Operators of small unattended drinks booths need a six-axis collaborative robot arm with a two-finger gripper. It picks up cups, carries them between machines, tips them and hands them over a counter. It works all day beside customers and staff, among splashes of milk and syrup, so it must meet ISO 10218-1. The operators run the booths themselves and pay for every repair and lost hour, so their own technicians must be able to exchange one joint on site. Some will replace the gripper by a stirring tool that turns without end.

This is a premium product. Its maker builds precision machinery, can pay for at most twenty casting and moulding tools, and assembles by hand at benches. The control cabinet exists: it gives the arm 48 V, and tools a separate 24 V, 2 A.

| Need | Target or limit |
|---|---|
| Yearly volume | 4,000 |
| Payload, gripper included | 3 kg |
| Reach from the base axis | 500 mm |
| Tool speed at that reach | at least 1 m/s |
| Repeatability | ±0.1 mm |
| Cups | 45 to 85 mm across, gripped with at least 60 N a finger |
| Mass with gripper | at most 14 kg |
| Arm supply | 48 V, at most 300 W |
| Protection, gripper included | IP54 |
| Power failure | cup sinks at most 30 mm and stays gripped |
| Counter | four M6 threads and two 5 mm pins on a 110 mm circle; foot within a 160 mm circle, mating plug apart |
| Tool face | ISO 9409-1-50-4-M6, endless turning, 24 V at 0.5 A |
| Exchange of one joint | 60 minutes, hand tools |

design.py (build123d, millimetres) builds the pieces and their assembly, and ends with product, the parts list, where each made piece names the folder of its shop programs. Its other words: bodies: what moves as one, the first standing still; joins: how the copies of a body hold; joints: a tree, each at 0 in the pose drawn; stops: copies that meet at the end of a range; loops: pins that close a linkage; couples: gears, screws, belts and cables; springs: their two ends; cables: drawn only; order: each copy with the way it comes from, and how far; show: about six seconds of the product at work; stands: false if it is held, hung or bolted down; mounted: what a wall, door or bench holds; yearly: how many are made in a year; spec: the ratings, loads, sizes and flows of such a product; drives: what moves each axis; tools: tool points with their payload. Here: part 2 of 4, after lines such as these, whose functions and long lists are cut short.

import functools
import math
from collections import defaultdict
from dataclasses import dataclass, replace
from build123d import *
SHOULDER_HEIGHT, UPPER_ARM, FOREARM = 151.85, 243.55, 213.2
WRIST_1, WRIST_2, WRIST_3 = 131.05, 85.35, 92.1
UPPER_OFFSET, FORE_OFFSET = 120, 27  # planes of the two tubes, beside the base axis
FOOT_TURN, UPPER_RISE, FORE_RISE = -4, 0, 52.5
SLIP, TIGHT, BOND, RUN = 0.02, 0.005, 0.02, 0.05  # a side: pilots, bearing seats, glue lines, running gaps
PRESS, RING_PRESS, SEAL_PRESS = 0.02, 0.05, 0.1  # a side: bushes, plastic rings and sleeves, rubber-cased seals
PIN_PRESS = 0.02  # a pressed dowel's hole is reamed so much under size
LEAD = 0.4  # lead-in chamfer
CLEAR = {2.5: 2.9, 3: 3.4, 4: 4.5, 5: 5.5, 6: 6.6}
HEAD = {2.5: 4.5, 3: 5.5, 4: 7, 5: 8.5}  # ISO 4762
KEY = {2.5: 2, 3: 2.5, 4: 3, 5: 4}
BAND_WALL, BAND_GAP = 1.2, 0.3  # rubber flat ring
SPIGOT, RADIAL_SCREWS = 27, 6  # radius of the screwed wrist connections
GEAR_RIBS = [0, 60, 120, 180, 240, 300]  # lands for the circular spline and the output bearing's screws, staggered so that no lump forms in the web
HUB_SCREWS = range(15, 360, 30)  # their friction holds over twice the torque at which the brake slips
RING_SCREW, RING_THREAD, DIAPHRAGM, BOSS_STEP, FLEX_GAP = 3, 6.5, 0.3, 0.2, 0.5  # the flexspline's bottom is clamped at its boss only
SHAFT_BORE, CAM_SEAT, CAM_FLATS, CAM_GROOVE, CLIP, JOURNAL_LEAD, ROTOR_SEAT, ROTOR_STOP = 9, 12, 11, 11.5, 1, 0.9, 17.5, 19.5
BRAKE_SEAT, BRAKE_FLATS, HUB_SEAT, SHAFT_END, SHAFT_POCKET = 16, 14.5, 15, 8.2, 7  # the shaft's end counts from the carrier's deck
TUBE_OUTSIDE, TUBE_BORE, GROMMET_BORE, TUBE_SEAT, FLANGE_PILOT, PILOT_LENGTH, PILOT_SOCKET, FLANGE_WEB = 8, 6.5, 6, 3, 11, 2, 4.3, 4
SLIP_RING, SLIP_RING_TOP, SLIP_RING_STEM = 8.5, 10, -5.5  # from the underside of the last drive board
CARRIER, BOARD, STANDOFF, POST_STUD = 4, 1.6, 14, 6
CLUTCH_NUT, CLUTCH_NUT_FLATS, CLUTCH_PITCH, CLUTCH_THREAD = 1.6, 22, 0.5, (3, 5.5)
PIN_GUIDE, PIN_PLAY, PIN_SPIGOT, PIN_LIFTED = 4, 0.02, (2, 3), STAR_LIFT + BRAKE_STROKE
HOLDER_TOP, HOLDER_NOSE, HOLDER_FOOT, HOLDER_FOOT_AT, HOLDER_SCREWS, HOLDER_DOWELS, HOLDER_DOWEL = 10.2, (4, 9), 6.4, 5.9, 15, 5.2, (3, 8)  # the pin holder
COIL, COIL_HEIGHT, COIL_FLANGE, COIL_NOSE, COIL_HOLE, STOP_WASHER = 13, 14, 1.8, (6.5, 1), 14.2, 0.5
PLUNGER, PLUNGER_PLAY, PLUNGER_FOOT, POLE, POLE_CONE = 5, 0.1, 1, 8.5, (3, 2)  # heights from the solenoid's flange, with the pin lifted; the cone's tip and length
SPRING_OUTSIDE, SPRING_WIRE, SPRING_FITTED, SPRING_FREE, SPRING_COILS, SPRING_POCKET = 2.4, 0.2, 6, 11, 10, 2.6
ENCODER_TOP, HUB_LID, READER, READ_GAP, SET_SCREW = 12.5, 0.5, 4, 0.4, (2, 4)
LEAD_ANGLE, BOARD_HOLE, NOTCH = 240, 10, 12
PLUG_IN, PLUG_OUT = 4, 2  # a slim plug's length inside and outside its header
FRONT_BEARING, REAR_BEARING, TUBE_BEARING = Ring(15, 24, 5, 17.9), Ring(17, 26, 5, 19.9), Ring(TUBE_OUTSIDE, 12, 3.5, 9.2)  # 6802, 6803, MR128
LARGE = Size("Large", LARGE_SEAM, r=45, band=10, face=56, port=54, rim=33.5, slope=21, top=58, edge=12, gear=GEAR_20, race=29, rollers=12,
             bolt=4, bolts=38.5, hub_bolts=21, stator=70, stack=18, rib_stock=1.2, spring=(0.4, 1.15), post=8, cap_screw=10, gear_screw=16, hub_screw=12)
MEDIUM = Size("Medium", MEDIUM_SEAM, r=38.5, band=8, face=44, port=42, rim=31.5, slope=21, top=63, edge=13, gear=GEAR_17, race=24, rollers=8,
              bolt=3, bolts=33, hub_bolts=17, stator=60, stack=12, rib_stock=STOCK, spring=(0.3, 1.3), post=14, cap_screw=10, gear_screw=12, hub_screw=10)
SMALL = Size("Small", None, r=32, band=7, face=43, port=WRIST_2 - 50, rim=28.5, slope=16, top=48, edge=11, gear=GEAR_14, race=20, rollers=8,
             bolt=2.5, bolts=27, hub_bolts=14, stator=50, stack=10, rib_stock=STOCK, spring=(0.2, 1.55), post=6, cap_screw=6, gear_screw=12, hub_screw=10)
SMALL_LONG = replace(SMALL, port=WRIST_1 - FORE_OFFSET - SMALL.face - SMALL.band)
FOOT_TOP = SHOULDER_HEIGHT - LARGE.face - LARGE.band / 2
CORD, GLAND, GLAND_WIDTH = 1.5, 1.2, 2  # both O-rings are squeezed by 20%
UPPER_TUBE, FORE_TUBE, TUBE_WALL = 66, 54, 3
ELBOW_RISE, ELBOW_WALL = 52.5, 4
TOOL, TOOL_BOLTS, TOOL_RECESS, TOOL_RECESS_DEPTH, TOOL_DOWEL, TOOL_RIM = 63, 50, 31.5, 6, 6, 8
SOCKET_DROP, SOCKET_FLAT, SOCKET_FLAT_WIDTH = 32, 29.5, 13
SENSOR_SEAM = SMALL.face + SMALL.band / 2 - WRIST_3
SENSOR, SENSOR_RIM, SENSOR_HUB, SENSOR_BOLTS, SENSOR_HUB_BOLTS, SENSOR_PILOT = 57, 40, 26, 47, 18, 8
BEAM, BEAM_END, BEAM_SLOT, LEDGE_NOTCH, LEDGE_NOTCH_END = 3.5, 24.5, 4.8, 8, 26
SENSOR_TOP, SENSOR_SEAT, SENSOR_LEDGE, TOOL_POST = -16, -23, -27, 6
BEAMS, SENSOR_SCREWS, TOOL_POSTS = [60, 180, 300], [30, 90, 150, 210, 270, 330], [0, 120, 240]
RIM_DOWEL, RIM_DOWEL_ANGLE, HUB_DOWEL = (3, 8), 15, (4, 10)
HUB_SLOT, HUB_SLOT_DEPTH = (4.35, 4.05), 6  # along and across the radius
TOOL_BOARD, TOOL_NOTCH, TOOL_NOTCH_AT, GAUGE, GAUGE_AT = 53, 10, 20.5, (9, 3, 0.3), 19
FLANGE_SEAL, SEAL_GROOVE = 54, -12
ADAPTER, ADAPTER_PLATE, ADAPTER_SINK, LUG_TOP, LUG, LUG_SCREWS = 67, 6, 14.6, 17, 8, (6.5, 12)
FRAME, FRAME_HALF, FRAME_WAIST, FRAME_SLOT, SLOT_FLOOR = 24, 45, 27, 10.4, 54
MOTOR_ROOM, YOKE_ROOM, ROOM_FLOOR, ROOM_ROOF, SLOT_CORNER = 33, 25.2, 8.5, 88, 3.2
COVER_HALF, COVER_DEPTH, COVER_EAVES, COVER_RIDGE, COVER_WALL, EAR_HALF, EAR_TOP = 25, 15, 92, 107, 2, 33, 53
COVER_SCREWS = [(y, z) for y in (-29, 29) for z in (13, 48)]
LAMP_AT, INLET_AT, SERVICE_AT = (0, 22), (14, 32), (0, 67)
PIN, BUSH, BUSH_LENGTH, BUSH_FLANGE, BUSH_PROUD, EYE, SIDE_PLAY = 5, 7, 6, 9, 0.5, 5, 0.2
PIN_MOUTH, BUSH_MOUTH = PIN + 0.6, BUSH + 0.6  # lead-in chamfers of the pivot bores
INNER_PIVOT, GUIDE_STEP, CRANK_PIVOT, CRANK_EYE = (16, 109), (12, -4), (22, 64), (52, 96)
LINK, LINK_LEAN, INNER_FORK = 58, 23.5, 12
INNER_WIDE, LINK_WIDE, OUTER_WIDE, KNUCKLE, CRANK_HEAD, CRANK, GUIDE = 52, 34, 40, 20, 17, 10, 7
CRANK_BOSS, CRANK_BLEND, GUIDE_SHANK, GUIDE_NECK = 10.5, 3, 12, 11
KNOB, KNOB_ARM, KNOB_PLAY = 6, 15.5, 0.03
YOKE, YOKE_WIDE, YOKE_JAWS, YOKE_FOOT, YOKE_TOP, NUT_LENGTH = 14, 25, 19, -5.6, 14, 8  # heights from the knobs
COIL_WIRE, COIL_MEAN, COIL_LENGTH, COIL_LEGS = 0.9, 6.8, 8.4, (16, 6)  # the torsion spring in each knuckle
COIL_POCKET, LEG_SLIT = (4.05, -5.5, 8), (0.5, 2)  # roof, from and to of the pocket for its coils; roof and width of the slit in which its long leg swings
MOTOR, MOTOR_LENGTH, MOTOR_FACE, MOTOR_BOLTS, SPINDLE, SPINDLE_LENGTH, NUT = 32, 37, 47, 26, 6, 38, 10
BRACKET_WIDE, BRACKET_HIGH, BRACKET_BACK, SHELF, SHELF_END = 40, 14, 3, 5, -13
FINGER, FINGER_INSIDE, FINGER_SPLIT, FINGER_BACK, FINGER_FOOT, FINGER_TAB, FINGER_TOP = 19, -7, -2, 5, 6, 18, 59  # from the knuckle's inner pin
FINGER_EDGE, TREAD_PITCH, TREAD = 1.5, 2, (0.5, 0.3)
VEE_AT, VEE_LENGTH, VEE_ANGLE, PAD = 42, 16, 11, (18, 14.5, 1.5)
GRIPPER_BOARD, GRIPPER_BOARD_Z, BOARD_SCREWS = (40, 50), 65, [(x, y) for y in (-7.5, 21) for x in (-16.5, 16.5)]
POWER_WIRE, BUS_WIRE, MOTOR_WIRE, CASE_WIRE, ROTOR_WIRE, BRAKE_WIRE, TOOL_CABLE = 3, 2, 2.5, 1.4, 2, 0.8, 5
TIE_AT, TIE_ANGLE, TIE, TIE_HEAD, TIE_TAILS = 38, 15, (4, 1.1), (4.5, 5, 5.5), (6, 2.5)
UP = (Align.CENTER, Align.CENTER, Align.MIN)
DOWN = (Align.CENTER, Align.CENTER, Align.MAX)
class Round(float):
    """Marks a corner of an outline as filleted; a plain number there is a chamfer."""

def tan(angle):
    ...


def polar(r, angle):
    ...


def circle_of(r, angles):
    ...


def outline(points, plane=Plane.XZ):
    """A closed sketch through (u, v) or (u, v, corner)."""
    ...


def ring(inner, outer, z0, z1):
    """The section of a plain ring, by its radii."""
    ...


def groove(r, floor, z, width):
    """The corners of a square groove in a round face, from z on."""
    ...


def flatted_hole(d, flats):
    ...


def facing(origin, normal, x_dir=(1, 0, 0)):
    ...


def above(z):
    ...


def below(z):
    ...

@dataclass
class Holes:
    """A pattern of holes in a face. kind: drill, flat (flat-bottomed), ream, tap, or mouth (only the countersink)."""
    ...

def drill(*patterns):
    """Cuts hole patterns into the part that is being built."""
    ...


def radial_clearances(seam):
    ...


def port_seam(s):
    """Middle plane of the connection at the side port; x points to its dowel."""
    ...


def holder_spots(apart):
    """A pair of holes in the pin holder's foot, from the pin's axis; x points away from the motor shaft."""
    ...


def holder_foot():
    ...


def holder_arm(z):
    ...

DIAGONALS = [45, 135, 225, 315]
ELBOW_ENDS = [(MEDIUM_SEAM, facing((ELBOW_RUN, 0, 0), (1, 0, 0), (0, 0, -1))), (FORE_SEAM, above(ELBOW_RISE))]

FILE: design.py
# ======== Sensor flange
SOCKET = facing((-SOCKET_FLAT, 0, -SOCKET_DROP), (-1, 0, 0), (0, 1, 0))
SENSOR_HOUSING_HOLES = {"screws": Holes(below(SENSOR_LEDGE), circle_of(SENSOR_BOLTS / 2, SENSOR_SCREWS), CLEAR[3], SENSOR_SEAT - SENSOR_LEDGE, through=True),
                        "posts": Holes(below(SENSOR_LEDGE), circle_of(SENSOR_BOLTS / 2, TOOL_POSTS), 3, SENSOR_SEAT - SENSOR_LEDGE, "tap", True),
                        "dowel": Holes(below(SENSOR_LEDGE), [polar(SENSOR_BOLTS / 2, -RIM_DOWEL_ANGLE)], RIM_DOWEL[0] - PIN_PRESS, SENSOR_SEAT - SENSOR_LEDGE, "ream", True),
                        "socket": Holes(SOCKET, [(0, 0)], 8, 3, "tap", True)}
# Five M4 screws and a dowel join hub and tool flange in one position only: friction holds the wrist's peak torque and a braked stop
HUB_DOWEL_SPOT, *HUB_SPOTS = circle_of(SENSOR_HUB_BOLTS / 2, range(0, 360, 60))
SENSOR_HOLES = [Holes(above(SENSOR_TOP - 1), circle_of(SENSOR_BOLTS / 2, SENSOR_SCREWS), 3, SENSOR_TOP - 1 - SENSOR_SEAT, "tap", True),
                Holes(above(SENSOR_TOP - 1), [polar(SENSOR_BOLTS / 2, RIM_DOWEL_ANGLE)], RIM_DOWEL[0] + SLIP, SENSOR_TOP - 1 - SENSOR_SEAT, "ream", True),
                Holes(above(SENSOR_TOP - 1), circle_of(SENSOR_BOLTS / 2, TOOL_POSTS), CLEAR[3], SENSOR_TOP - 1 - SENSOR_SEAT, through=True),  # room for the studs of the board's posts
                Holes(above(SENSOR_TOP), HUB_SPOTS, CLEAR[4], SENSOR_TOP - SENSOR_SEAT, through=True),
                Holes(above(SENSOR_TOP), [HUB_DOWEL_SPOT], HUB_DOWEL[0] - PIN_PRESS, SENSOR_TOP - SENSOR_SEAT, "ream", True, HUB_DOWEL[0] + 0.6)]
TOOL_FLANGE_HOLES = [Holes(above(0), circle_of(TOOL_BOLTS / 2, DIAGONALS), 6, 8, "tap", sink=7), Holes(above(0), [(-TOOL_BOLTS / 2, 0)], TOOL_DOWEL, 6.5, "ream", sink=7),
                     Holes(below(SENSOR_TOP), HUB_SPOTS, 4, 6.5, "tap"), Holes(below(SENSOR_TOP), [HUB_DOWEL_SPOT], HUB_DOWEL[0], HUB_SLOT_DEPTH, "mouth", sink=HUB_DOWEL[0] + 0.6)]


def sensor_housing_section():
    mouth, shoulder, top, rim = SENSOR_SEAM - SMALL.band / 2 + BAND_GAP, SENSOR_SEAM + SMALL.band / 2, -TOOL_RIM - 0.3, SMALL.r - BAND_WALL
    return outline([(SPIGOT, mouth, LEAD), (rim, mouth, 0.2), (rim, shoulder), (TOOL / 2, shoulder), (TOOL / 2, top, 0.2), (SENSOR / 2, top, LEAD), (SENSOR / 2, SENSOR_SEAT),
                    (SENSOR_RIM / 2, SENSOR_SEAT), (SENSOR_RIM / 2, SENSOR_LEDGE), (SPIGOT, SENSOR_LEDGE)])


def make_sensor_housing():
    with BuildPart() as housing:
        revolve(sensor_housing_section(), Axis.Z)
        with BuildSketch(SOCKET):
            Rectangle(TOOL, SOCKET_FLAT_WIDTH)
        extrude(amount=5, mode=Mode.SUBTRACT)
        with BuildSketch(above(SENSOR_LEDGE)):  # the ledge is cut away under the beams
            with PolarLocations(LEDGE_NOTCH_END - LEDGE_NOTCH, len(BEAMS), BEAMS[0]):
                SlotOverall(2 * LEDGE_NOTCH, LEDGE_NOTCH)
        extrude(amount=SENSOR_SEAT - SENSOR_LEDGE, mode=Mode.SUBTRACT)
        drill(*SENSOR_HOUSING_HOLES.values(), *radial_clearances(above(SENSOR_SEAM)))
    return housing.part


def sensor_section():
    return outline([(0, SENSOR_SEAT), (SENSOR / 2 - RUN, SENSOR_SEAT, 0.5), (SENSOR / 2 - RUN, SENSOR_TOP - 1, LEAD), (SENSOR_HUB / 2, SENSOR_TOP - 1), (SENSOR_HUB / 2, SENSOR_TOP),
                    (SENSOR_PILOT / 2 - SLIP, SENSOR_TOP), (SENSOR_PILOT / 2 - SLIP, SENSOR_TOP + 2, LEAD), (0, SENSOR_TOP + 2)])


def sensor_windows():
    """Three windows leave the beams between hub and rim."""
    with BuildSketch(above(SENSOR_SEAT)) as windows:
        Circle(SENSOR_RIM / 2)
        with PolarLocations(BEAM_END / 2, len(BEAMS), BEAMS[0]):
            Rectangle(BEAM_END, BEAM + 2 * BEAM_SLOT)
        Circle(SENSOR_HUB / 2 + 0.5, mode=Mode.SUBTRACT)
        with PolarLocations(SENSOR_RIM / 2, len(BEAMS), BEAMS[0]):
            Rectangle(SENSOR_RIM, BEAM, mode=Mode.SUBTRACT)
        fillet(windows.vertices(), 2.2)
    return windows.sketch


def make_sensor_body():
    with BuildPart() as sensor:
        revolve(sensor_section(), Axis.Z)
        extrude(sensor_windows(), SENSOR_TOP - SENSOR_SEAT, mode=Mode.SUBTRACT)
        drill(*SENSOR_HOLES)
    return sensor.part


def tool_flange_section():
    skirt, pilot = SENSOR / 2 - 0.25, SENSOR_PILOT / 2
    return outline([(0, -TOOL_RECESS_DEPTH), (TOOL_RECESS / 2, -TOOL_RECESS_DEPTH), (TOOL_RECESS / 2, 0, 0.6), (TOOL / 2, 0, 0.8), (TOOL / 2, -TOOL_RIM, 0.2), (skirt, -TOOL_RIM),
                    *groove(skirt, SENSOR / 2 - GLAND, SEAL_GROOVE, -GLAND_WIDTH), (skirt, SENSOR_TOP, LEAD), (pilot, SENSOR_TOP, LEAD), (pilot, SENSOR_TOP + 3), (0, SENSOR_TOP + 3)])


def hub_slot():
    """The tool flange takes the hub's dowel in a radial slot, so that the pilot alone centres it"""
    with BuildSketch(below(SENSOR_TOP)) as slot:
        with Locations(HUB_DOWEL_SPOT):
            SlotOverall(*HUB_SLOT)
    return slot.sketch


def make_tool_flange():
    with BuildPart() as flange:
        revolve(tool_flange_section(), Axis.Z)
        extrude(hub_slot(), -HUB_SLOT_DEPTH, mode=Mode.SUBTRACT)
        drill(*TOOL_FLANGE_HOLES)
    return flange.part


def make_tool_board():
    with BuildPart() as board:  # the leads of gauges and socket lie in three open notches
        with BuildSketch():
            Circle(TOOL_BOARD / 2)
            with PolarLocations(TOOL_NOTCH_AT + TOOL_NOTCH, len(BEAMS), BEAMS[0]):
                RectangleRounded(2 * TOOL_NOTCH, TOOL_NOTCH, 2, mode=Mode.SUBTRACT)
        extrude(amount=BOARD)
        drill(Holes(above(BOARD), circle_of(SENSOR_BOLTS / 2, TOOL_POSTS), 3.2, BOARD))
    return board.part


# ======== Gripper
def plus(a, b):
    return a[0] + b[0], a[1] + b[1]


def both_sides(points):
    """An outline from its +y half."""
    return points + [(-p[0], *p[1:]) for p in points[::-1]]


def side_face(x):
    """A face that looks along +x, with (y, z) as its coordinates."""
    return Plane.YZ.offset(x)


GUIDE_PIVOT = plus(INNER_PIVOT, GUIDE_STEP)
INNER_TOP = plus(INNER_PIVOT, polar(LINK, 90 - LINK_LEAN))
OUTER_TOP = plus(INNER_TOP, GUIDE_STEP)
OUTER_LINK = math.dist(CRANK_EYE, OUTER_TOP)
KNOB_AT = (CRANK_PIVOT[0] - KNOB_ARM, CRANK_PIVOT[1])
LUG_SPOTS = [(-LUG_SCREWS[0], 0), (LUG_SCREWS[0], 0)]
BRACKET_SPOTS = both_sides([(BRACKET_WIDE / 2 - 3.5, MOTOR_FACE + BRACKET_HIGH - 3.5)])
FINGER_SPOTS, FINGER_SCREWS, FINGER_DOWEL = [(-5, 0), (5, 0)], 13, 2.5


def lug_faces(y):
    return [facing((0, side * y, LUG_SCREWS[1]), (0, side, 0)) for side in (1, -1)]


ADAPTER_HOLES = {"bolts": Holes(above(ADAPTER_PLATE), circle_of(TOOL_BOLTS / 2, DIAGONALS), CLEAR[6], ADAPTER_PLATE, through=True, sink=ADAPTER_SINK),
                 "dowel": Holes(above(ADAPTER_PLATE), [(-TOOL_BOLTS / 2, 0)], TOOL_DOWEL + 0.1, ADAPTER_PLATE, "ream", True)}
LUG_HOLES = [h for face in lug_faces(FRAME_HALF) for h in (Holes(face, LUG_SPOTS, 7.5, 4, "flat"), Holes(face, LUG_SPOTS, CLEAR[4], LUG, through=True))]


def adapter_plan():
    with BuildSketch() as plan:
        Circle(ADAPTER / 2)
        RectangleRounded(FRAME, 2 * FRAME_HALF, 1.5)
        fillet([v for v in plan.vertices() if abs(math.hypot(v.X, v.Y) - ADAPTER / 2) < 0.01 and abs(v.Y) > 1], 6.5)
    return plan.sketch


def make_adapter():
    with BuildPart() as adapter:
        extrude(adapter_plan(), LUG_TOP)
        with BuildSketch(above(ADAPTER_PLATE)):
            Rectangle(2 * ADAPTER, 2 * (FRAME_HALF - LUG))
        extrude(amount=LUG_TOP, mode=Mode.SUBTRACT)
        Cylinder(TOOL_RECESS / 2 - SLIP, 3, align=DOWN)
        chamfer(adapter.edges().sort_by(Axis.Z)[0], LEAD)
        drill(*ADAPTER_HOLES.values(), *LUG_HOLES)
    return adapter.part


FRAME_OUTLINE = both_sides([(FRAME_HALF - LUG - RUN, ADAPTER_PLATE, 0.6), (FRAME_HALF - LUG - RUN, LUG_TOP + 0.3), (FRAME_HALF, LUG_TOP + 0.3), (FRAME_HALF, 43, Round(5)),
                            (FRAME_WAIST, 61, Round(10)), (FRAME_WAIST, 93, Round(10)), (33.5, 100, Round(4)), (33.5, 109, Round(5)), (18, 115, Round(6))])
FRAME_FRONT, BOARD_SPOTS = facing((-FRAME / 2, 0, 0), (-1, 0, 0), (0, -1, 0)), [(y, GRIPPER_BOARD_Z + z) for y, z in BOARD_SCREWS]
FRAME_HOLES = {"pins": Holes(side_face(FRAME / 2), both_sides([GUIDE_PIVOT, CRANK_PIVOT]), PIN - PIN_PRESS, FRAME, "ream", True, PIN_MOUTH),
               "bushes": Holes(side_face(FRAME / 2), both_sides([INNER_PIVOT]), BUSH, FRAME, "ream", True, BUSH_MOUTH),
               "rear": Holes(side_face(FRAME / 2), COVER_SCREWS, 3, 6, "tap"),
               "bracket": Holes(side_face(FRAME / 2), BRACKET_SPOTS, 3, 8, "tap", True),
               "front": Holes(FRAME_FRONT, COVER_SCREWS + BOARD_SPOTS[2:], 3, 6, "tap"),
               "board": Holes(FRAME_FRONT, BOARD_SPOTS[:2], 3, 8, "tap", True)}
FRAME_LUG_HOLES = [Holes(face, LUG_SPOTS, 4, 7.2, "tap") for face in lug_faces(FRAME_HALF - LUG - RUN)]
FRAME_ROOMS = [(MOTOR_ROOM, ROOM_FLOOR, MOTOR_FACE + SHELF - 1), (YOKE_ROOM, MOTOR_FACE, ROOM_ROOF)]  # width, from and to
FRAME_SLOTS = [(YOKE_ROOM / 2 - 1, SLOT_FLOOR, 77), (22, SLOT_FLOOR, 125)]  # floor, from and to: for the crank, and on up for the guide link


def frame_room(width, z0, z1):
    with BuildSketch(Plane.YZ) as room:
        with Locations((0, (z0 + z1) / 2)):
            RectangleRounded(width, z1 - z0, SLOT_CORNER)
    return room.sketch


def make_gripper_frame():
    with BuildPart() as frame:
        extrude(outline(FRAME_OUTLINE, Plane.YZ), FRAME / 2, both=True)
        for room in FRAME_ROOMS:
            extrude(frame_room(*room), FRAME / 2, both=True, mode=Mode.SUBTRACT)
        with BuildSketch(Plane.YZ):  # grooves that take the spindle's thrust from the motor bracket
            with Locations((0, MOTOR_FACE + SHELF / 2)):
                SlotCenterToCenter(BRACKET_WIDE, SHELF)
        extrude(amount=FRAME / 2, both=True, mode=Mode.SUBTRACT)
        for side in (1, -1):
            for floor, z0, z1 in FRAME_SLOTS:
                with BuildSketch(facing((0, side * floor, (z0 + z1) / 2), (0, side, 0))):
                    RectangleRounded(FRAME_SLOT, z1 - z0, SLOT_CORNER)
                extrude(amount=FRAME_HALF, mode=Mode.SUBTRACT)
        drill(*FRAME_HOLES.values(), *FRAME_LUG_HOLES, FRAME_HOLES["pins"].far_mouths(), FRAME_HOLES["bushes"].far_mouths())
    return frame.part


def cover_body(inset):
    """The gabled bulge of a gripper cover. Its open side lies on z = 0, and y runs up the gripper."""
    half, foot = COVER_HALF - inset, ADAPTER_PLATE + 0.2 + inset
    with BuildPart() as body:
        extrude(outline(both_sides([(half, foot), (half, COVER_EAVES - 0.6 * inset, Round(7 - inset))])[:2] + [(0, COVER_RIDGE + 2 - 1.2 * inset, Round(9 - inset))]
                        + [(-half, COVER_EAVES - 0.6 * inset, Round(7 - inset)), (-half, foot)], Plane.XY), COVER_DEPTH - inset, taper=2.8)
        fillet([e for e in body.edges().group_by(Axis.Z)[-1] if inset or e.center().Y > foot + 2], 4 - inset)
    return body.part


@functools.cache
def cover_skin():
    with BuildPart() as skin:
        add(cover_body(0))
        extrude(outline(both_sides([(EAR_HALF, ADAPTER_PLATE + 2, Round(3)), (EAR_HALF, EAR_TOP, Round(3)), (COVER_HALF - 2, EAR_TOP + 8)]), Plane.XY), COVER_WALL)
    return skin.part


COVER_HOLES = Holes(above(COVER_WALL), COVER_SCREWS, CLEAR[3], COVER_WALL, through=True)
FRONT_HOLES = [Holes(above(COVER_DEPTH), [LAMP_AT], 3.1, COVER_WALL, through=True), Holes(above(COVER_DEPTH), [(-INLET_AT[0], INLET_AT[1])], 8, COVER_WALL, "tap", True)]
SERVICE_SLOT = (9, 4)


def make_rear_cover():
    with BuildPart() as cover:
        add(cover_skin())
        add(cover_body(COVER_WALL), mode=Mode.SUBTRACT)
        drill(COVER_HOLES)
    return cover.part


def make_front_cover():
    with BuildPart() as cover:
        add(make_rear_cover())
        with BuildSketch(above(COVER_DEPTH)):
            with Locations(SERVICE_AT):
                SlotOverall(*SERVICE_SLOT, rotation=90)
        extrude(amount=-COVER_WALL, mode=Mode.SUBTRACT)
        drill(*FRONT_HOLES)
    return cover.part


SHELF_TOP = MOTOR_FACE + SHELF - RUN
BRACKET_HOLES = [Holes(above(SHELF_TOP), [(0, 0)], NUT + 0.1, SHELF, "ream", True), Holes(above(SHELF_TOP), circle_of(MOTOR_BOLTS / 2, DIAGONALS), CLEAR[3], SHELF, through=True),
                 Holes(side_face(FRAME / 2 + BRACKET_BACK), BRACKET_SPOTS, CLEAR[3], BRACKET_BACK, through=True)]


def bracket_section(stock=0.0):
    """An angle, as (x, z). stock: what is milled off under the shelf."""
    wall, back, floor, top = FRAME / 2, FRAME / 2 + BRACKET_BACK, MOTOR_FACE - stock, MOTOR_FACE + BRACKET_HIGH
    return [(SHELF_END, floor), (back, floor), (back, top), (wall, top), (wall, SHELF_TOP), (SHELF_END, SHELF_TOP)]


def make_motor_bracket():
    with BuildPart() as bracket:  # slides into the frame from behind, with the whole spindle drive on it
        extrude(outline(bracket_section()), BRACKET_WIDE / 2, both=True)
        drill(*BRACKET_HOLES)
    return bracket.part


YOKE_SLOT, YOKE_FLOOR = KNOB + KNOB_PLAY, SPINDLE / 2 - 0.2
YOKE_OUTLINE = both_sides([(YOKE_JAWS / 2, YOKE_FOOT, 0.5), (YOKE_JAWS / 2, -YOKE_SLOT / 2, 0.8), (YOKE_FLOOR, -YOKE_SLOT / 2, Round(2.2)), (YOKE_FLOOR, YOKE_SLOT / 2, Round(2.2)),
                           (YOKE_JAWS / 2 - 0.8, YOKE_SLOT / 2), (YOKE_WIDE / 2, YOKE_TOP - NUT_LENGTH + 1), (YOKE_WIDE / 2, YOKE_TOP, 0.5)])
YOKE_HOLES = [Holes(above(YOKE_TOP), [(0, 0)], SPINDLE + 0.5, YOKE_TOP - YOKE_FOOT, through=True), Holes(above(YOKE_TOP), [(0, 0)], NUT, NUT_LENGTH, "tap")]


def make_yoke():
    with BuildPart() as yoke:  # carries the spindle's nut and moves both cranks
        extrude(outline(YOKE_OUTLINE, Plane.YZ), YOKE / 2, both=True)
        drill(*YOKE_HOLES)
    return yoke.part


def crank_side():
    """The bent arm from the hub to the eye, and the knob that the yoke moves."""
    (y0, z0), (y1, z1) = CRANK_PIVOT, CRANK_EYE
    with BuildSketch() as side:
        add(outline([(y0 + 2, z0 - 5), (49, 72, Round(4)), (y1 + 3.5, z1), (y1 - 4, z1), (41, 80, Round(6)), (y0 - 2, z0 + 4)], Plane.XY))
        for centre, r in ((CRANK_PIVOT, 6.5), (CRANK_EYE, EYE + 0.5), (KNOB_AT, KNOB / 2)):
            with Locations(centre):
                Circle(r)
        add(outline([(KNOB_AT[0], z0 - 1.7), (y0, z0 - 4), (y0, z0 + 4), (KNOB_AT[0], z0 + 1.7)], Plane.XY))
        offset(amount=2.2)
        offset(amount=-2.2)
    return Plane.YZ * side.face()


CRANK_HOLES = [Holes(side_face(width / 2), [spot], BUSH, width, "ream", True, BUSH_MOUTH) for spot, width in ((CRANK_PIVOT, CRANK), (CRANK_EYE, CRANK_HEAD))]


def make_crank():
    relief = outline([(CRANK_BOSS / 2, CRANK_HEAD), (CRANK_BOSS / 2, CRANK / 2, Round(CRANK_BLEND)), (2 * LINK, CRANK / 2), (2 * LINK, CRANK_HEAD)])
    with BuildPart() as crank:
        extrude(crank_side(), CRANK_HEAD / 2, both=True)
        for side in (1, -1):  # the arm is thinner than the eye, and blends into it
            eye = facing((0, *CRANK_EYE), (side, 0, 0), (0, 0, 1))
            revolve(eye.location * relief, Axis(eye.origin, eye.z_dir), mode=Mode.SUBTRACT)
        drill(*CRANK_HOLES, *[h.far_mouths() for h in CRANK_HOLES])
    return crank.part


def link_side(length):
    """A link seen along its pins: the lower pin is at the origin, and the link stands along z."""
    with BuildSketch(Plane.YZ) as side:
        with Locations((0, length / 2)):
            SlotCenterToCenter(length, 2 * EYE, rotation=90)
    return side.sketch


def fork(gap, root, mouth):
    """Half of a fork's opening, as (x, z)."""
    half = gap / 2 + BUSH_PROUD + SIDE_PLAY / 2
    return [(half, root, Round(3.2)), (half, mouth)]


INNER_PLAN = both_sides([*fork(FRAME, 30, -2 * EYE), (INNER_WIDE / 2, -2 * EYE), (INNER_WIDE / 2, 27, Round(4)), (LINK_WIDE / 2, 40, Round(4)),
                         (LINK_WIDE / 2, LINK + 2 * EYE), *fork(KNUCKLE, LINK - INNER_FORK, LINK + 2 * EYE)[::-1]])
OUTER_PLAN = both_sides([*fork(CRANK_HEAD, 9, -2 * EYE), (OUTER_WIDE / 2, -2 * EYE), (OUTER_WIDE / 2, EYE), (LINK_WIDE / 2, EYE, Round(2.7)),
                         (LINK_WIDE / 2, OUTER_LINK + 2 * EYE), *fork(KNUCKLE, OUTER_LINK - 37, OUTER_LINK + 2 * EYE)[::-1]])


def link_holes(width, length, d):
    return Holes(side_face(width / 2), [(0, 0), (0, length)], d, width, "ream", True, d + 0.6)


def make_forked_link(plan, width, length, *holes):
    eyes = link_holes(width, length, PIN)
    with BuildPart() as link:
        extrude(link_side(length), width / 2, both=True)
        extrude(outline(plan), 2 * EYE, both=True, mode=Mode.INTERSECT)
        drill(eyes, eyes.far_mouths(), *holes)
    return link.part


SPRING_SEAT = Holes(above(LINK - INNER_FORK), [((COIL_LENGTH - COIL_WIRE) / 2, -COIL_MEAN / 2)], COIL_WIRE + 0.1, COIL_LEGS[0] - INNER_FORK + 0.5)  # takes a leg of the finger spring


def make_inner_link():
    return make_forked_link(INNER_PLAN, INNER_WIDE, LINK, SPRING_SEAT)


def make_outer_link():
    return make_forked_link(OUTER_PLAN, OUTER_WIDE, OUTER_LINK)


def guide_side():
    with BuildSketch() as side:
        with Locations((0, 0), (0, LINK)):
            Circle(EYE)
        Rectangle(EYE, LINK, align=(Align.CENTER, Align.MIN))
        fillet([v for v in side.vertices() if abs(abs(v.X) - EYE / 2) < 0.01], 5)
    return Plane.YZ * side.face()


def make_guide_link():
    with BuildPart() as link:
        extrude(guide_side(), GUIDE / 2, both=True)
        with Locations((0, 0, LINK / 2)):
            Box(GUIDE_SHANK, EYE, LINK - 2 * GUIDE_NECK)
        eyes = link_holes(GUIDE, LINK, BUSH)
        drill(eyes, eyes.far_mouths())
    return link.part


KNUCKLE_OUTLINE = [(FINGER_INSIDE, FINGER_FOOT), (FINGER_INSIDE, -3.5, Round(5)), (17.5, -11.6, Round(5.4)), (17.5, 0, Round(5.4)), (FINGER_BACK, FINGER_FOOT + 1, Round(3.2)),
                   (FINGER_BACK, FINGER_TAB), (FINGER_SPLIT, FINGER_TAB), (FINGER_SPLIT, FINGER_FOOT, Round(1))]

KNUCKLE_HOLES = [Holes(side_face(KNUCKLE / 2), [(0, 0), GUIDE_STEP], BUSH, KNUCKLE, "ream", True, BUSH_MOUTH),
                 Holes(facing((0, FINGER_BACK, FINGER_SCREWS), (0, 1, 0)), FINGER_SPOTS, 6, 2, "flat"),
                 Holes(facing((0, FINGER_BACK, FINGER_SCREWS), (0, 1, 0)), FINGER_SPOTS, CLEAR[3], FINGER_BACK - FINGER_SPLIT, through=True),
                 Holes(facing((0, FINGER_SPLIT, FINGER_SCREWS), (0, -1, 0)), [(0, 0)], FINGER_DOWEL + SLIP, 3, "ream")]
KNUCKLE_LEAN, LEG_SLIT_AT = -42, (COIL_LENGTH - LEG_SLIT[1]) / 2 + SIDE_PLAY
KNUCKLE_FLOOR = facing((0, *polar(5.8, KNUCKLE_LEAN)), (0, *polar(1, KNUCKLE_LEAN)))  # floor of the slot in which the guide link swings


def spring_pocket():
    """Milled up into the knuckle round its inner pin; the finger spring's short leg bears on its roof"""
    roof, y0, y1 = COIL_POCKET
    with BuildSketch(above(roof)) as pocket:
        with Locations((0, (y0 + y1) / 2)):
            RectangleRounded(COIL_LENGTH + 2 * SIDE_PLAY, y1 - y0, 2.2)
    return pocket.sketch


def make_knuckle():
    with BuildPart() as knuckle:
        extrude(outline(KNUCKLE_OUTLINE, Plane.YZ), KNUCKLE / 2, both=True)
        with BuildSketch(KNUCKLE_FLOOR):
            Rectangle(GUIDE + 2 * SIDE_PLAY, 40)
        extrude(amount=20, mode=Mode.SUBTRACT)
        extrude(spring_pocket(), -20, mode=Mode.SUBTRACT)
        with Locations((LEG_SLIT_AT, FINGER_INSIDE, LEG_SLIT[0])):
            Box(LEG_SLIT[1], -2 * FINGER_INSIDE, 20, align=DOWN, mode=Mode.SUBTRACT)
        drill(*KNUCKLE_HOLES, KNUCKLE_HOLES[0].far_mouths())
    return knuckle.part


VEE_ROOT = (FINGER_INSIDE + 0.5, VEE_AT)
VEE_ENDS = [plus(VEE_ROOT, polar(VEE_LENGTH, way * (90 + VEE_ANGLE))) for way in (1, -1)]
FINGER_OUTLINE = [(FINGER_INSIDE, FINGER_FOOT), (FINGER_SPLIT, FINGER_FOOT, 1.1), (FINGER_SPLIT, FINGER_TAB + 0.2), (FINGER_BACK, FINGER_TAB + 0.2), (FINGER_BACK, FINGER_TOP, 0.8),
                  (VEE_ENDS[0][0], FINGER_TOP), VEE_ENDS[0], (*VEE_ROOT, Round(4.2)), VEE_ENDS[1], (FINGER_INSIDE, VEE_ENDS[1][1] - 4, Round(4.2))]
FINGER_HOLES = [Holes(facing((0, FINGER_SPLIT, FINGER_SCREWS), (0, 1, 0)), FINGER_SPOTS, 3, 5, "tap", True),
                Holes(facing((0, FINGER_SPLIT, FINGER_SCREWS), (0, 1, 0)), [(0, 0)], FINGER_DOWEL - PIN_PRESS, 5, "ream", True)]
FINGER_MOUTHS = [replace(h.far_mouths(), sink=3.8) for h in FINGER_HOLES]


def make_fingertip():
    with BuildPart() as finger:
        extrude(outline(FINGER_OUTLINE, Plane.YZ), FINGER / 2, both=True)
        with BuildSketch():  # both long edges of the back are chamfered
            with Locations((FINGER / 2, FINGER_BACK), (-FINGER / 2, FINGER_BACK)):
                RegularPolygon(FINGER_EDGE, 4)
        extrude(amount=FINGER_TOP, mode=Mode.SUBTRACT)
        drill(*FINGER_HOLES, *FINGER_MOUTHS)
    return finger.part


def make_grip_pad():
    with BuildPart() as pad:
        with BuildSketch():
            RectangleRounded(*PAD[:2], 1)
        extrude(amount=PAD[2])
        for angle in (45, -45):  # diamond tread
            with BuildSketch(above(PAD[2]).rotated((0, 0, angle))):
                with GridLocations(TREAD_PITCH, 0, 11, 1):
                    Rectangle(TREAD[0], 2 * PAD[0])
            extrude(amount=-TREAD[1], mode=Mode.SUBTRACT)
    return pad.part


def pivot_pin_section(length):
    r, end = PIN / 2 - 0.008, length / 2 + RUN
    return outline([(0, -end), (r, -end, 0.3), (r, end, 0.3), (0, end)])


def pivot_threads(length):
    return [Holes(face, [(0, 0)], 3, 7, "tap") for face in (above(length / 2 + RUN), below(-length / 2 - RUN))]


def make_pivot_pin(length):
    with BuildPart() as pin:  # a screw, tight on each end, keeps it in the link's fork
        revolve(pivot_pin_section(length), Axis.Z)
        drill(*pivot_threads(length))
    return pin.part


def make_gripper_board():
    with BuildPart() as board:
        with BuildSketch():
            RectangleRounded(*GRIPPER_BOARD, 3)
        extrude(amount=BOARD)
        drill(Holes(above(BOARD), BOARD_SCREWS, 3.2, BOARD))
    return board.part


def make_turned(points):
    with BuildPart() as part:
        revolve(outline(points), Axis.Z)
    return part.part


def make_ring(bore, outside, width):
    with BuildPart() as part:
        revolve(ring(bore / 2, outside / 2, 0, width), Axis.Z)
    return part.part


def make_screw(standard, d, length):
    r = d / 2
    head = {"ISO4762": lambda: [(r, 0), (HEAD[d] / 2, 0), (HEAD[d] / 2, d, d / 10), (0, d)],
            "ISO7380": lambda: [(r, 0), (0.95 * d, 0), (0.95 * d, 0.25), (0.75 * d, 0.4 * d), (0.45 * d, 0.55 * d), (0, 0.55 * d)],
            "ISO10642": lambda: [(r, -0.62 * d), (1.12 * d, 0), (0, 0)],
            "ISO14581": lambda: [(r, -1.25), (2.75, 0), (0, 0)]}[standard]()
    with BuildPart() as screw:
        revolve(outline([(0, -length), (r, -length, 0.12 * d), *head]), Axis.Z)
        with BuildSketch(above(head[-1][1])):
            RegularPolygon((KEY[d] if standard == "ISO4762" else 2 * d / 3) / 2, 6, major_radius=False)
        extrude(amount=-0.4 * d, mode=Mode.SUBTRACT)
    return screw.part


def make_set_screw(d, length):
    with BuildPart() as screw:
        revolve(outline([(0, -length), (d / 2, -length, 0.2 * d), (d / 2, 0, 0.1 * d), (0, 0)]), Axis.Z)
        with BuildSketch():
            RegularPolygon(0.225 * d, 6, major_radius=False)
        extrude(amount=-0.6 * d, mode=Mode.SUBTRACT)
    return screw.part


def make_dowel(d, length):
    return make_turned([(0, 0), (d / 2, 0, 0.2), (d / 2, length, 0.2), (0, length)])


def make_standoff(length, stud):
    with BuildPart() as standoff:
        with BuildSketch():
            RegularPolygon(2.5, 6, major_radius=False)
        extrude(amount=length)
        Cylinder(1.5, stud, align=DOWN)
        drill(Holes(above(length), [(0, 0)], 3, min(length - 1, 8.5)))
    return standoff.part


def make_stator(s):
    """18 teeth, each with its coil."""
    inner, outer = s.rotor + 0.5, s.stator / 2
    with BuildPart() as stator:
        revolve(ring(inner, outer, 0, s.stack), Axis.Z)
        with BuildSketch():
            with PolarLocations(inner, 18, 10):
                Rectangle(2 * (outer - inner - 3), 0.8)
        extrude(amount=s.stack, mode=Mode.SUBTRACT)
        for k in range(18):
            with BuildSketch(facing((*polar(inner + 0.6, 20 * k), s.stack / 2), (*polar(1, 20 * k), 0), (0, 0, 1))):
                SlotOverall(s.stack + 8, 0.27 * inner)
        extrude(amount=outer - inner - 3.2)
    return stator.part


def make_rotor(s):
    """A steel yoke with 16 magnets."""
    with BuildPart() as rotor:
        with BuildSketch():
            Circle(s.rotor)
            Circle(ROTOR_SEAT / 2, mode=Mode.SUBTRACT)
            with PolarLocations(s.rotor, 16):
                Rectangle(4, 1, mode=Mode.SUBTRACT)
        extrude(amount=s.stack)
    return rotor.part


def make_circular_spline(s):
    with BuildPart() as spline:
        bore, r, low = s.spline + RUN, s.gear.ring / 2, s.z_ring - s.gear.ring_width
        revolve(outline([(bore, low), (r, low, LEAD), (r, s.z_ring, LEAD), (bore, s.z_ring)]), Axis.Z)
        drill(Holes(above(s.z_ring), circle_of(s.gear.ring_circle / 2, s.gear.ring_angles), CLEAR[RING_SCREW], s.gear.ring_width))
    return spline.part


def make_flexspline(s):
    g, wall, floor = s.gear, 0.5, s.z_race + FLEX_GAP
    bore, boss, top = g.boss_bore / 2, g.boss / 2, s.z_cup + g.boss_width
    with BuildPart() as cup:
        revolve(outline([(bore, s.z_cup, 0.3), (boss, s.z_cup), (boss, floor), (s.spline, floor, Round(1)), (s.spline, s.z_ring), (s.spline - wall, s.z_ring),
                         (s.spline - wall, floor + DIAPHRAGM, Round(0.6)), (boss, floor + DIAPHRAGM), (boss, top), (bore, top)]), Axis.Z)
        drill(Holes(above(top), circle_of(g.boss_circle / 2, g.boss_angles), CLEAR[g.boss_screw[0]], g.boss_width))
    return cup.part


def make_wave_generator(s):
    """The cam in its thin ball bearing; drawn round"""
    outer, z0, z1, ball = s.spline - 0.5 - RUN, s.z_cam, s.z_ring, s.gear.size / 4
    track = outer - 0.8 - ball / 2
    with BuildPart() as generator:
        revolve(ring(0, track - ball / 2 + 0.3, z0, z1), Axis.Z)
        with BuildSketch(above(z0)):
            add(flatted_hole(CAM_SEAT, CAM_FLATS))
        extrude(amount=z1 - z0, mode=Mode.SUBTRACT)
        revolve(ring(track + ball / 2 - 0.3, outer, z0, z1), Axis.Z)
        with Locations((0, 0, (z0 + z1) / 2)):
            with PolarLocations(track, 17, 10):
                Sphere(ball / 2, rotation=(0, 0, 90))
    return generator.part


def roller_track(s, r, way):
    """The V-shaped track of the crossed rollers, which are drawn as one ring on the inner race."""
    middle, half = s.z_rollers + s.rollers / 2, s.rollers / 4
    return [(r, s.z_rollers), (r, middle - half), (r + half, middle), (r, middle + half), (r, s.z_race)][::way]


def make_outer_race(s):
    r, neck = s.gear_bore - 2 * TIGHT, s.bolts - HEAD[s.bolt] / 2 - 0.3
    with BuildPart() as race:
        revolve(outline([(neck, s.z_rollers), (neck, s.z_heads), (r, s.z_heads), (r, s.z_race, LEAD), *roller_track(s, s.race + 0.03, -1)]), Axis.Z)
        drill(Holes(above(s.z_race), circle_of(s.bolts, GEAR_RIBS), CLEAR[s.bolt], s.rollers))
    return race.part


def race_threads(s):
    """Tapped in the inner race, as (d, from, to, spots): for the flexspline's screws, and blind for the output flange's."""
    return [(s.gear.boss_screw[0], s.z_cup, s.z_rollers, circle_of(s.gear.boss_circle / 2, s.gear.boss_angles)),
            (s.bolt, s.z_rollers, s.z_rollers + s.hub_screw - FLANGE_WEB + 1.2, circle_of(s.hub_bolts, HUB_SCREWS))]


def make_inner_race(s):
    """Its spigot centres the flexspline's boss, and its face stands clear of the diaphragm."""
    bore, spigot, recess, socket = TUBE_OUTSIDE / 2 + 0.2, s.gear.boss_bore / 2 - TIGHT, s.gear.boss / 2 + 0.4, s.z_rollers + PILOT_SOCKET
    with BuildPart() as race:
        revolve(outline([(recess, s.z_race), (recess, s.z_cup), (spigot, s.z_cup), (spigot, s.z_cup + 2.2, 0.3), (bore, s.z_cup + 2.2), (bore, socket),
                         (FLANGE_PILOT / 2, socket), (FLANGE_PILOT / 2, s.z_rollers, 0.3), *roller_track(s, s.race, 1)]), Axis.Z)
        drill(*[Holes(above(max(z0, z1)), spots, d, abs(z1 - z0)) for d, z0, z1, spots in race_threads(s)])
    return race.part


def ball_track(b, r):
    """The row of balls, which is drawn as a ridge on the inner ring"""
    middle, half = b.width / 2, (b.outside - b.race) / 6
    return [(r, 0), (r, middle - half), (r + half, middle), (r, middle + half), (r, b.width)]


def make_bearing_inner(b):
    return make_turned([(b.bore / 2, 0, 0.2), *ball_track(b, b.race / 2), (b.bore / 2, b.width, 0.2)])


def make_bearing_outer(b):
    return make_turned([(b.outside / 2, 0, 0.3), *ball_track(b, b.race / 2 + RUN), (b.outside / 2, b.width, 0.3)])


def make_lip_seal(seal):
    lip, r = seal.bore / 2 - SEAL_PRESS, seal.outside / 2 + SEAL_PRESS
    wall = (r - lip) / 4
    return make_turned([(lip, 0.4), (lip + wall, 0), (lip + 1.4 * wall, 2.2), (r - wall, 2.2), (r - wall, 0), (r, 0, 0.2), (r, seal.width, LEAD), (lip + 0.6, seal.width), (lip, 1)])


def make_snap_ring(bore, wall, width):
    with BuildPart() as clip:
        with BuildSketch():
            Circle(bore / 2 + wall)
            Circle(bore / 2, mode=Mode.SUBTRACT)
            with Locations((bore / 2, 0)):
                Rectangle(6, 2, mode=Mode.SUBTRACT)
        extrude(amount=width)
    return clip.part


def make_wave_washer(bore, outside, thickness, gap):
    """Three waves, whose troughs press 0.1 into the face at z = 0."""
    rise = (gap + 0.1 - thickness) / 2
    with BuildLine() as rims:
        for d in (bore, outside):
            Spline(*[(*polar(d / 2, a), rise - 0.1 + polar(rise, 3 * a)[0]) for a in range(0, 360, 15)], periodic=True)
    with BuildPart() as washer:
        extrude(Face.make_surface_from_curves(*rims.edges()), thickness, dir=(0, 0, 1))
    return washer.part


# Each code ring's hub stops on the end of its shaft, and has a set screw: (radius of its tip, of the ring, height above the carrier's deck)
MOTOR_HUB, OUTPUT_HUB = (BRAKE_FLATS / 2, 14.5, SHAFT_END - 1.1), (TUBE_OUTSIDE / 2, 10, ENCODER_TOP - 1.9)


def make_code_ring(hub, bore, lid, low, top):
    tip, r, z = hub
    with BuildPart() as code_ring:
        revolve(outline([(bore, low, 0.3), (r, low), (r, top), (lid, top), (lid, top - HUB_LID), (bore, top - HUB_LID)]), Axis.Z)
        drill(Holes(facing((r, 0, z), (1, 0, 0), (0, 1, 0)), [(0, 0)], SET_SCREW[0], r - tip + 0.3))
    return code_ring.part


def make_motor_encoder():
    """Its lid also keeps the wire tube's bearing in the shaft."""
    return make_code_ring(MOTOR_HUB, HUB_SEAT / 2, TUBE_BEARING.outside / 2 - 0.6, CLUTCH_THREAD[1] + 0.1, SHAFT_END + HUB_LID)


def make_output_encoder():
    return make_code_ring(OUTPUT_HUB, TUBE_OUTSIDE / 2 + 2 * TIGHT, TUBE_BORE / 2 + 0.1, SHAFT_END + HUB_LID + 0.4, ENCODER_TOP)


def make_grommet():
    r, bore = TUBE_BORE / 2, GROMMET_BORE / 2
    return make_turned([(bore, -1, Round(0.8)), (r + 1.4, -1), (r + 1.4, 0), (r + RING_PRESS, 0), (r + RING_PRESS, 6, 0.15), (bore, 6)])


def make_slip_ring_grommet():
    """Keeps the slip ring's case from turning without forcing its bearings, and lets the board be lifted off over it."""
    bore, hole, lip = SLIP_RING / 2 - SEAL_PRESS, BOARD_HOLE / 2, 0.7
    return make_turned([(bore, -lip), (hole + lip, -lip, LEAD), (hole + lip, 0), (hole, 0), (hole, BOARD), (hole + lip, BOARD), (hole + lip, BOARD + lip, LEAD), (bore, BOARD + lip)])


def make_slip_ring_case():
    bore = TUBE_BORE / 2 + RING_PRESS + 2 * SLIP
    return make_turned([(bore, 0), (SLIP_RING / 2, 0, 0.3), (SLIP_RING / 2, SLIP_RING_TOP, 0.5), (0, SLIP_RING_TOP), (0, SLIP_RING_TOP - 1), (bore, SLIP_RING_TOP - 1)])


def make_slip_ring_rotor():
    return make_turned([(0, SLIP_RING_STEM), (TUBE_BORE / 2 + RING_PRESS, SLIP_RING_STEM, LEAD), (TUBE_BORE / 2 + RING_PRESS, SLIP_RING_TOP - 1.1), (0, SLIP_RING_TOP - 1.1)])


def make_block(size):
    with BuildPart() as block:
        Box(*size, align=UP)
    return block.part


def make_reader(ring_top):
    return make_block((READER, READER, STANDOFF - ring_top - READ_GAP))


def make_plug(size):
    """A board header with its keyed, latching plug; the two are drawn as one, and only the header is soldered"""
    with BuildPart() as plug:
        Box(*size, align=UP)
        chamfer(plug.edges().filter_by(Axis.Z)[0], 1)
        with Locations((0, 0, size[2])):
            Box(size[0] - 2, 2.5, 0.8, align=UP)
    return plug.part


def plug_section(c, play=0.0):
    """At the plug's nose; the larger chamfer is its key."""
    half, low, high = c.plug[0] / 2 + play, c.height - c.plug[1] / 2 - play, c.height + c.plug[1] / 2 + play
    return outline([(-half, low, 0.5), (half, low, 0.5), (half, high, 1), (-half, high, 0.5)], Plane.YZ.offset(c.header[0] / 2 - PLUG_IN))


def make_header(c):
    with BuildPart() as header:
        Box(*c.header, align=UP)
        extrude(plug_section(c, SLIP), PLUG_IN, mode=Mode.SUBTRACT)
    return header.part


def make_slim_plug(c):
    with BuildPart() as plug:  # without its contacts and latch
        extrude(plug_section(c), PLUG_IN + PLUG_OUT)
    return plug.part


def pole_cone(play):
    """The face between plunger and pole, from the spring's pocket outward."""
    return [(SPRING_POCKET / 2, POLE), (POLE_CONE[0] / 2 + play, POLE), (PLUNGER / 2 + play, POLE - POLE_CONE[1])]


def make_solenoid():
    """540 ampere-turns on a conical pole: at the full stroke it pulls 2.1 N cold, and 1.2 N at 90 C and 43 V."""
    bore, nose, low, roof = PLUNGER / 2 + PLUNGER_PLAY, COIL_NOSE[0] / 2 - SLIP, RUN - COIL_NOSE[1], POLE + SPRING_FITTED / 2
    with BuildPart() as solenoid:
        for ears in (holder_foot(), holder_arm(0)):
            extrude(ears, COIL_FLANGE)
        drill(Holes(above(COIL_FLANGE), holder_spots(HOLDER_SCREWS), CLEAR[3], COIL_FLANGE), Holes(above(COIL_FLANGE), [(0, 0)], 2 * bore, COIL_FLANGE))
        revolve(outline([(bore, low), (nose, low, 0.3), (nose, 0), (COIL / 2, 0), (COIL / 2, COIL_HEIGHT, 0.5), (0, COIL_HEIGHT), (0, roof), (SPRING_POCKET / 2, roof), *pole_cone(PLUNGER_PLAY)]), Axis.Z)
    return solenoid.part


def make_plunger():
    socket, roof, floor = PIN_SPIGOT[0] / 2, PLUNGER_FOOT + PIN_SPIGOT[1] + 0.5, POLE - SPRING_FITTED / 2
    return make_turned([(0, floor), (SPRING_POCKET / 2, floor), *pole_cone(0), (PLUNGER / 2, PLUNGER_FOOT), (socket, PLUNGER_FOOT, 0.2), (socket, roof), (0, roof)])


def make_socket(d, behind, collar, nose):
    """A round panel socket: its thread lies below z = 0, its collar and nose above."""
    r = d / 2
    return make_turned([(0, -behind), (r, -behind), (r, 0), (1.25 * r, 0), (1.25 * r, collar), (r, collar), (r, collar + nose), (0.7 * r, collar + nose), (0.7 * r, collar + 2), (0, collar + 2)])


def make_socket_cap():
    return make_turned([(4, 0), (5, 0), (5, 8, Round(2.5)), (0, 8), (0, 5.5), (4, 5.5)])


def make_angle_plug():
    """It stands along z in its coupling nut, and the cable leaves toward -y through a ribbed sleeve."""
    sleeve = [corner for y in (-18.5, -21.5) for corner in ((3.6, y), (3, y), (3, y - 1), (3.6, y - 1))]
    with BuildPart() as plug:
        revolve(outline([(4, 5.5), (4, 8.5), (4.8, 8.5), (4.8, 22, Round(2)), (0, 22), (0, 5.5)]), Axis.Z)
        revolve(outline([(0, 0), (4.5, 0), (4.5, -15), (3.6, -17), *sleeve, (3.4, -25), (0, -25)], above(16)), Axis((0, 0, 16), (0, 1, 0)))
    return plug.part


def make_plug_nut():
    with BuildPart() as nut:
        revolve(outline([(4, 0), (5, 0, 0.3), (5, 7.5, 0.5), (4, 7.5)]), Axis.Z)
        with BuildSketch(above(1)):  # knurled band
            with PolarLocations(5, 24):
                RegularPolygon(0.3, 4)
        extrude(amount=4, mode=Mode.SUBTRACT)
    return nut.part


def make_lamp():
    return make_turned([(0, -1), (1.9, -1), (1.9, 0), (1.5, 0), (1.5, 3, Round(1.2)), (0, 3)])


def make_o_ring(bore, cord=CORD):
    with BuildPart() as seal:
        Torus((bore + cord) / 2, cord / 2)
    return seal.part


def tie_head(tail):
    """With the cut end of the strap standing out along x."""
    with BuildPart() as head:
        Box(*TIE_HEAD)
        Box(TIE_HEAD[0] / 2 + tail, TIE[1], TIE[0], align=(Align.MIN, Align.CENTER, Align.CENTER))
    return head.part


def make_forearm_tie():
    """Drawn tight round the forearm and the gripper's cable, which lies on +x."""
    apart, lean = (FORE_TUBE + TOOL_CABLE) / 2, math.degrees(math.acos((FORE_TUBE - TOOL_CABLE) / (FORE_TUBE + TOOL_CABLE)))
    with BuildPart() as tie:
        for wall, mode in ((TIE[1], Mode.ADD), (0, Mode.SUBTRACT)):
            r = FORE_TUBE / 2 + wall
            with BuildSketch():
                Circle(r)
                add(outline([polar(r, -lean), (r * math.hypot(1, tan(lean)), 0, Round(TOOL_CABLE / 2 + wall)), polar(r, lean)], Plane.XY))
            extrude(amount=TIE[0] / 2, both=True, mode=mode)
        with PolarLocations(apart + 0.1, 1, -55):
            add(tie_head(TIE_TAILS[0]))
    return tie.part


def make_cable_tie():
    """A stop on the cable, so that its loop can't be pulled through the forearm's tie."""
    with BuildPart() as tie:
        revolve(ring(TOOL_CABLE / 2, TOOL_CABLE / 2 + TIE[1], -TIE[0] / 2, TIE[0] / 2), Axis.Z)
        with Locations((TOOL_CABLE / 2 + 2.6, 0)):
            add(tie_head(TIE_TAILS[1]))
    return tie.part


def make_gripper_motor():
    bore = SPINDLE / 2 + 0.03
    with BuildPart() as motor:
        revolve(outline([(0, -MOTOR_LENGTH), (MOTOR / 2, -MOTOR_LENGTH, 1), (MOTOR / 2, 0), (NUT / 2 + 0.03, 0), (NUT / 2 + 0.03, 2, LEAD), (bore, 2), (bore, -10), (0, -10)]), Axis.Z)
        drill(Holes(above(0), BRACKET_HOLES[1].spots, 3, 6))
    return motor.part


def make_gripper_spindle():
    return make_turned([(0, -9.9), (SPINDLE / 2, -9.9), (SPINDLE / 2, SPINDLE_LENGTH, 0.5), (0, SPINDLE_LENGTH)])


def make_spindle_nut():
    low = YOKE_TOP - NUT_LENGTH
    return make_turned([(SPINDLE / 2 + 0.03, low), (NUT / 2, low), (NUT / 2, YOKE_TOP, LEAD), (SPINDLE / 2 + 0.03, YOKE_TOP)])


def make_bush():
    bore, r = PIN / 2 + 0.01, BUSH / 2 + PRESS
    return make_turned([(bore, 0, 0.2), (r, 0, LEAD), (r, BUSH_LENGTH, LEAD), (bore, BUSH_LENGTH, 0.2)])


def make_flanged_bush():
    """Pressed in until its flange meets the face at z = 0; the flange's chamfer leads the fork on."""
    bore, r, low = PIN / 2 + 0.01, BUSH / 2 + PRESS, BUSH_PROUD - BUSH_LENGTH
    return make_turned([(bore, low, 0.2), (r, low, LEAD), (r, 0), (BUSH_FLANGE / 2, 0), (BUSH_FLANGE / 2, BUSH_PROUD, 0.3), (bore, BUSH_PROUD, 0.2)])


# Tips of the finger spring's legs, from the knuckle's inner pin: one runs down the inner link, the other along the roof of the knuckle's pocket
LEG_ROOTS = [Vector(way * (COIL_LENGTH - COIL_WIRE) / 2, *polar(COIL_MEAN / 2, angle)) for way, angle in ((1, 180 - LINK_LEAN), (-1, 92))]
LEG_TIPS = [root + Vector(0, *polar(length, angle)) for root, length, angle in zip(LEG_ROOTS, COIL_LEGS, (270 - LINK_LEAN, 2))]


def make_finger_spring():
    """It presses the jaw open with 30 to 61 N mm (415 to 855 MPa), and so takes up the play of pins, knob and spindle. Its eight coils are drawn as one ring"""
    with BuildPart() as spring:
        with BuildSketch(Plane.YZ):
            Circle((COIL_MEAN + COIL_WIRE) / 2 + SLIP)
            Circle((COIL_MEAN - COIL_WIRE) / 2 - SLIP, mode=Mode.SUBTRACT)
        extrude(amount=COIL_LENGTH / 2 + SLIP, both=True)
        for root, tip in zip(LEG_ROOTS, LEG_TIPS):
            with Locations(facing(root, tip - root).location):
                Cylinder(COIL_WIRE / 2, (tip - root).length, align=UP)
    return spring.part


# ======== Where everything stands, and the order in which it goes together
X, Y, Z = Vector(1, 0, 0), Vector(0, 1, 0), Vector(0, 0, 1)
UPPER_WAY, FORE_WAY = Vector(0, *polar(1, 180 - UPPER_RISE)), Vector(0, *polar(1, FORE_RISE))
SHOULDER = Z * SHOULDER_HEIGHT
ELBOW = SHOULDER + UPPER_WAY * UPPER_ARM
WRIST = ELBOW + FORE_WAY * FOREARM
HAND = WRIST + X * WRIST_1 + Y * WRIST_2
AT_FOOT = Rot(0, 0, FOOT_TURN)
AT_ELBOW_PIECE = facing(ELBOW + X * FORE_OFFSET, FORE_WAY).location
AT_FORE_TUBE = AT_ELBOW_PIECE * Pos(0, 0, ELBOW_RISE)
AT_TOOL = Pos(HAND + Z * WRIST_3)
FLIP = Rot(180, 0, 0)

# joint, size, place, link of the housing, link of the output
MODULES = [("base", LARGE, facing(SHOULDER, Z, X).location, "turret", "foot"),
           ("shoulder", LARGE, facing(SHOULDER + X * UPPER_OFFSET, X, UPPER_WAY).location, "upper arm", "turret"),
           ("elbow", MEDIUM, facing(ELBOW + X * UPPER_OFFSET, X, -UPPER_WAY).location, "upper arm", "forearm"),
           ("wrist 1", SMALL, facing(WRIST + X * FORE_OFFSET, -X, -FORE_WAY).location, "forearm", "inner wrist"),
           ("wrist 2", SMALL_LONG, facing(WRIST + X * WRIST_1, -Y, -X).location, "inner wrist", "outer wrist"),
           ("wrist 3", SMALL, facing(HAND, -Z, -Y).location, "outer wrist", "tool")]
PORTS = [at * port_seam(s).location for _, s, at, _, _ in MODULES]
# the seam that each output flange is clocked to; z points into the module
OUTPUTS = [AT_FOOT * Pos(0, 0, FOOT_TOP), PORTS[0], AT_ELBOW_PIECE * ELBOW_ENDS[0][1].location, PORTS[4], PORTS[5], AT_TOOL * below(SENSOR_SEAM).location]
RATIO = 100
# Free travel: 160 degrees from the stretched arm the first wrist meets the shoulder. The controllers are set to stop at 128, which leaves about 100 mm for a hand
ELBOW_RANGE = [180 - UPPER_RISE - FORE_RISE + a for a in (-160, 160)]
# N m rated (within the gear's rating, and the motor's at 75% efficiency), N m at the controller's limit, degrees a second
RATINGS = {"Large": (52, 56, 180), "Medium": (28, 28, 180), "Small": (10, 12, 360)}

places, bodies = defaultdict(list), defaultdict(list, foot=[])
joins, joints, couples, loops, stops, springs, drives, order = [], [], [], [], [], [], [], []


def put(piece, body, *where):
    """Records copies of a piece on a body, and gives their names."""
    names = [f"{piece}-{len(places[piece]) + k + 1}" for k in range(len(where))]
    places[piece] += where
    bodies[body] += names
    return names


def copies(piece, shape):
    return [place * shape for place in places[piece]]


def point(at, *xyz):
    return [round(v, 4) for v in (at * Pos(*xyz)).position]


def way(at, *xyz):
    return [round(v, 6) for v in (at * Pos(*xyz)).position - at.position]


def step(names, direction, travel=40):
    return {"put": names, "from": direction, "travel": travel}


def plug_in(names, at):
    """Slim plugs come down beside their headers, and are pushed home along the board."""
    return {"put": names, "path": [way(at, PLUG_IN + 0.5, 0, 0), way(at, 0, 0, 40)]}


def group(name, first, *steps):
    return {"group": name, "steps": [{"put": first}, *steps]}


def join(how, host, guests):
    joins.extend([guest, host[0], how] for guest in guests)


def hinge(name, on, moves, at, axis, **more):
    joints.append({"name": name, "type": "hinge", "on": on, "moves": moves, "at": at, "axis": axis, **more})
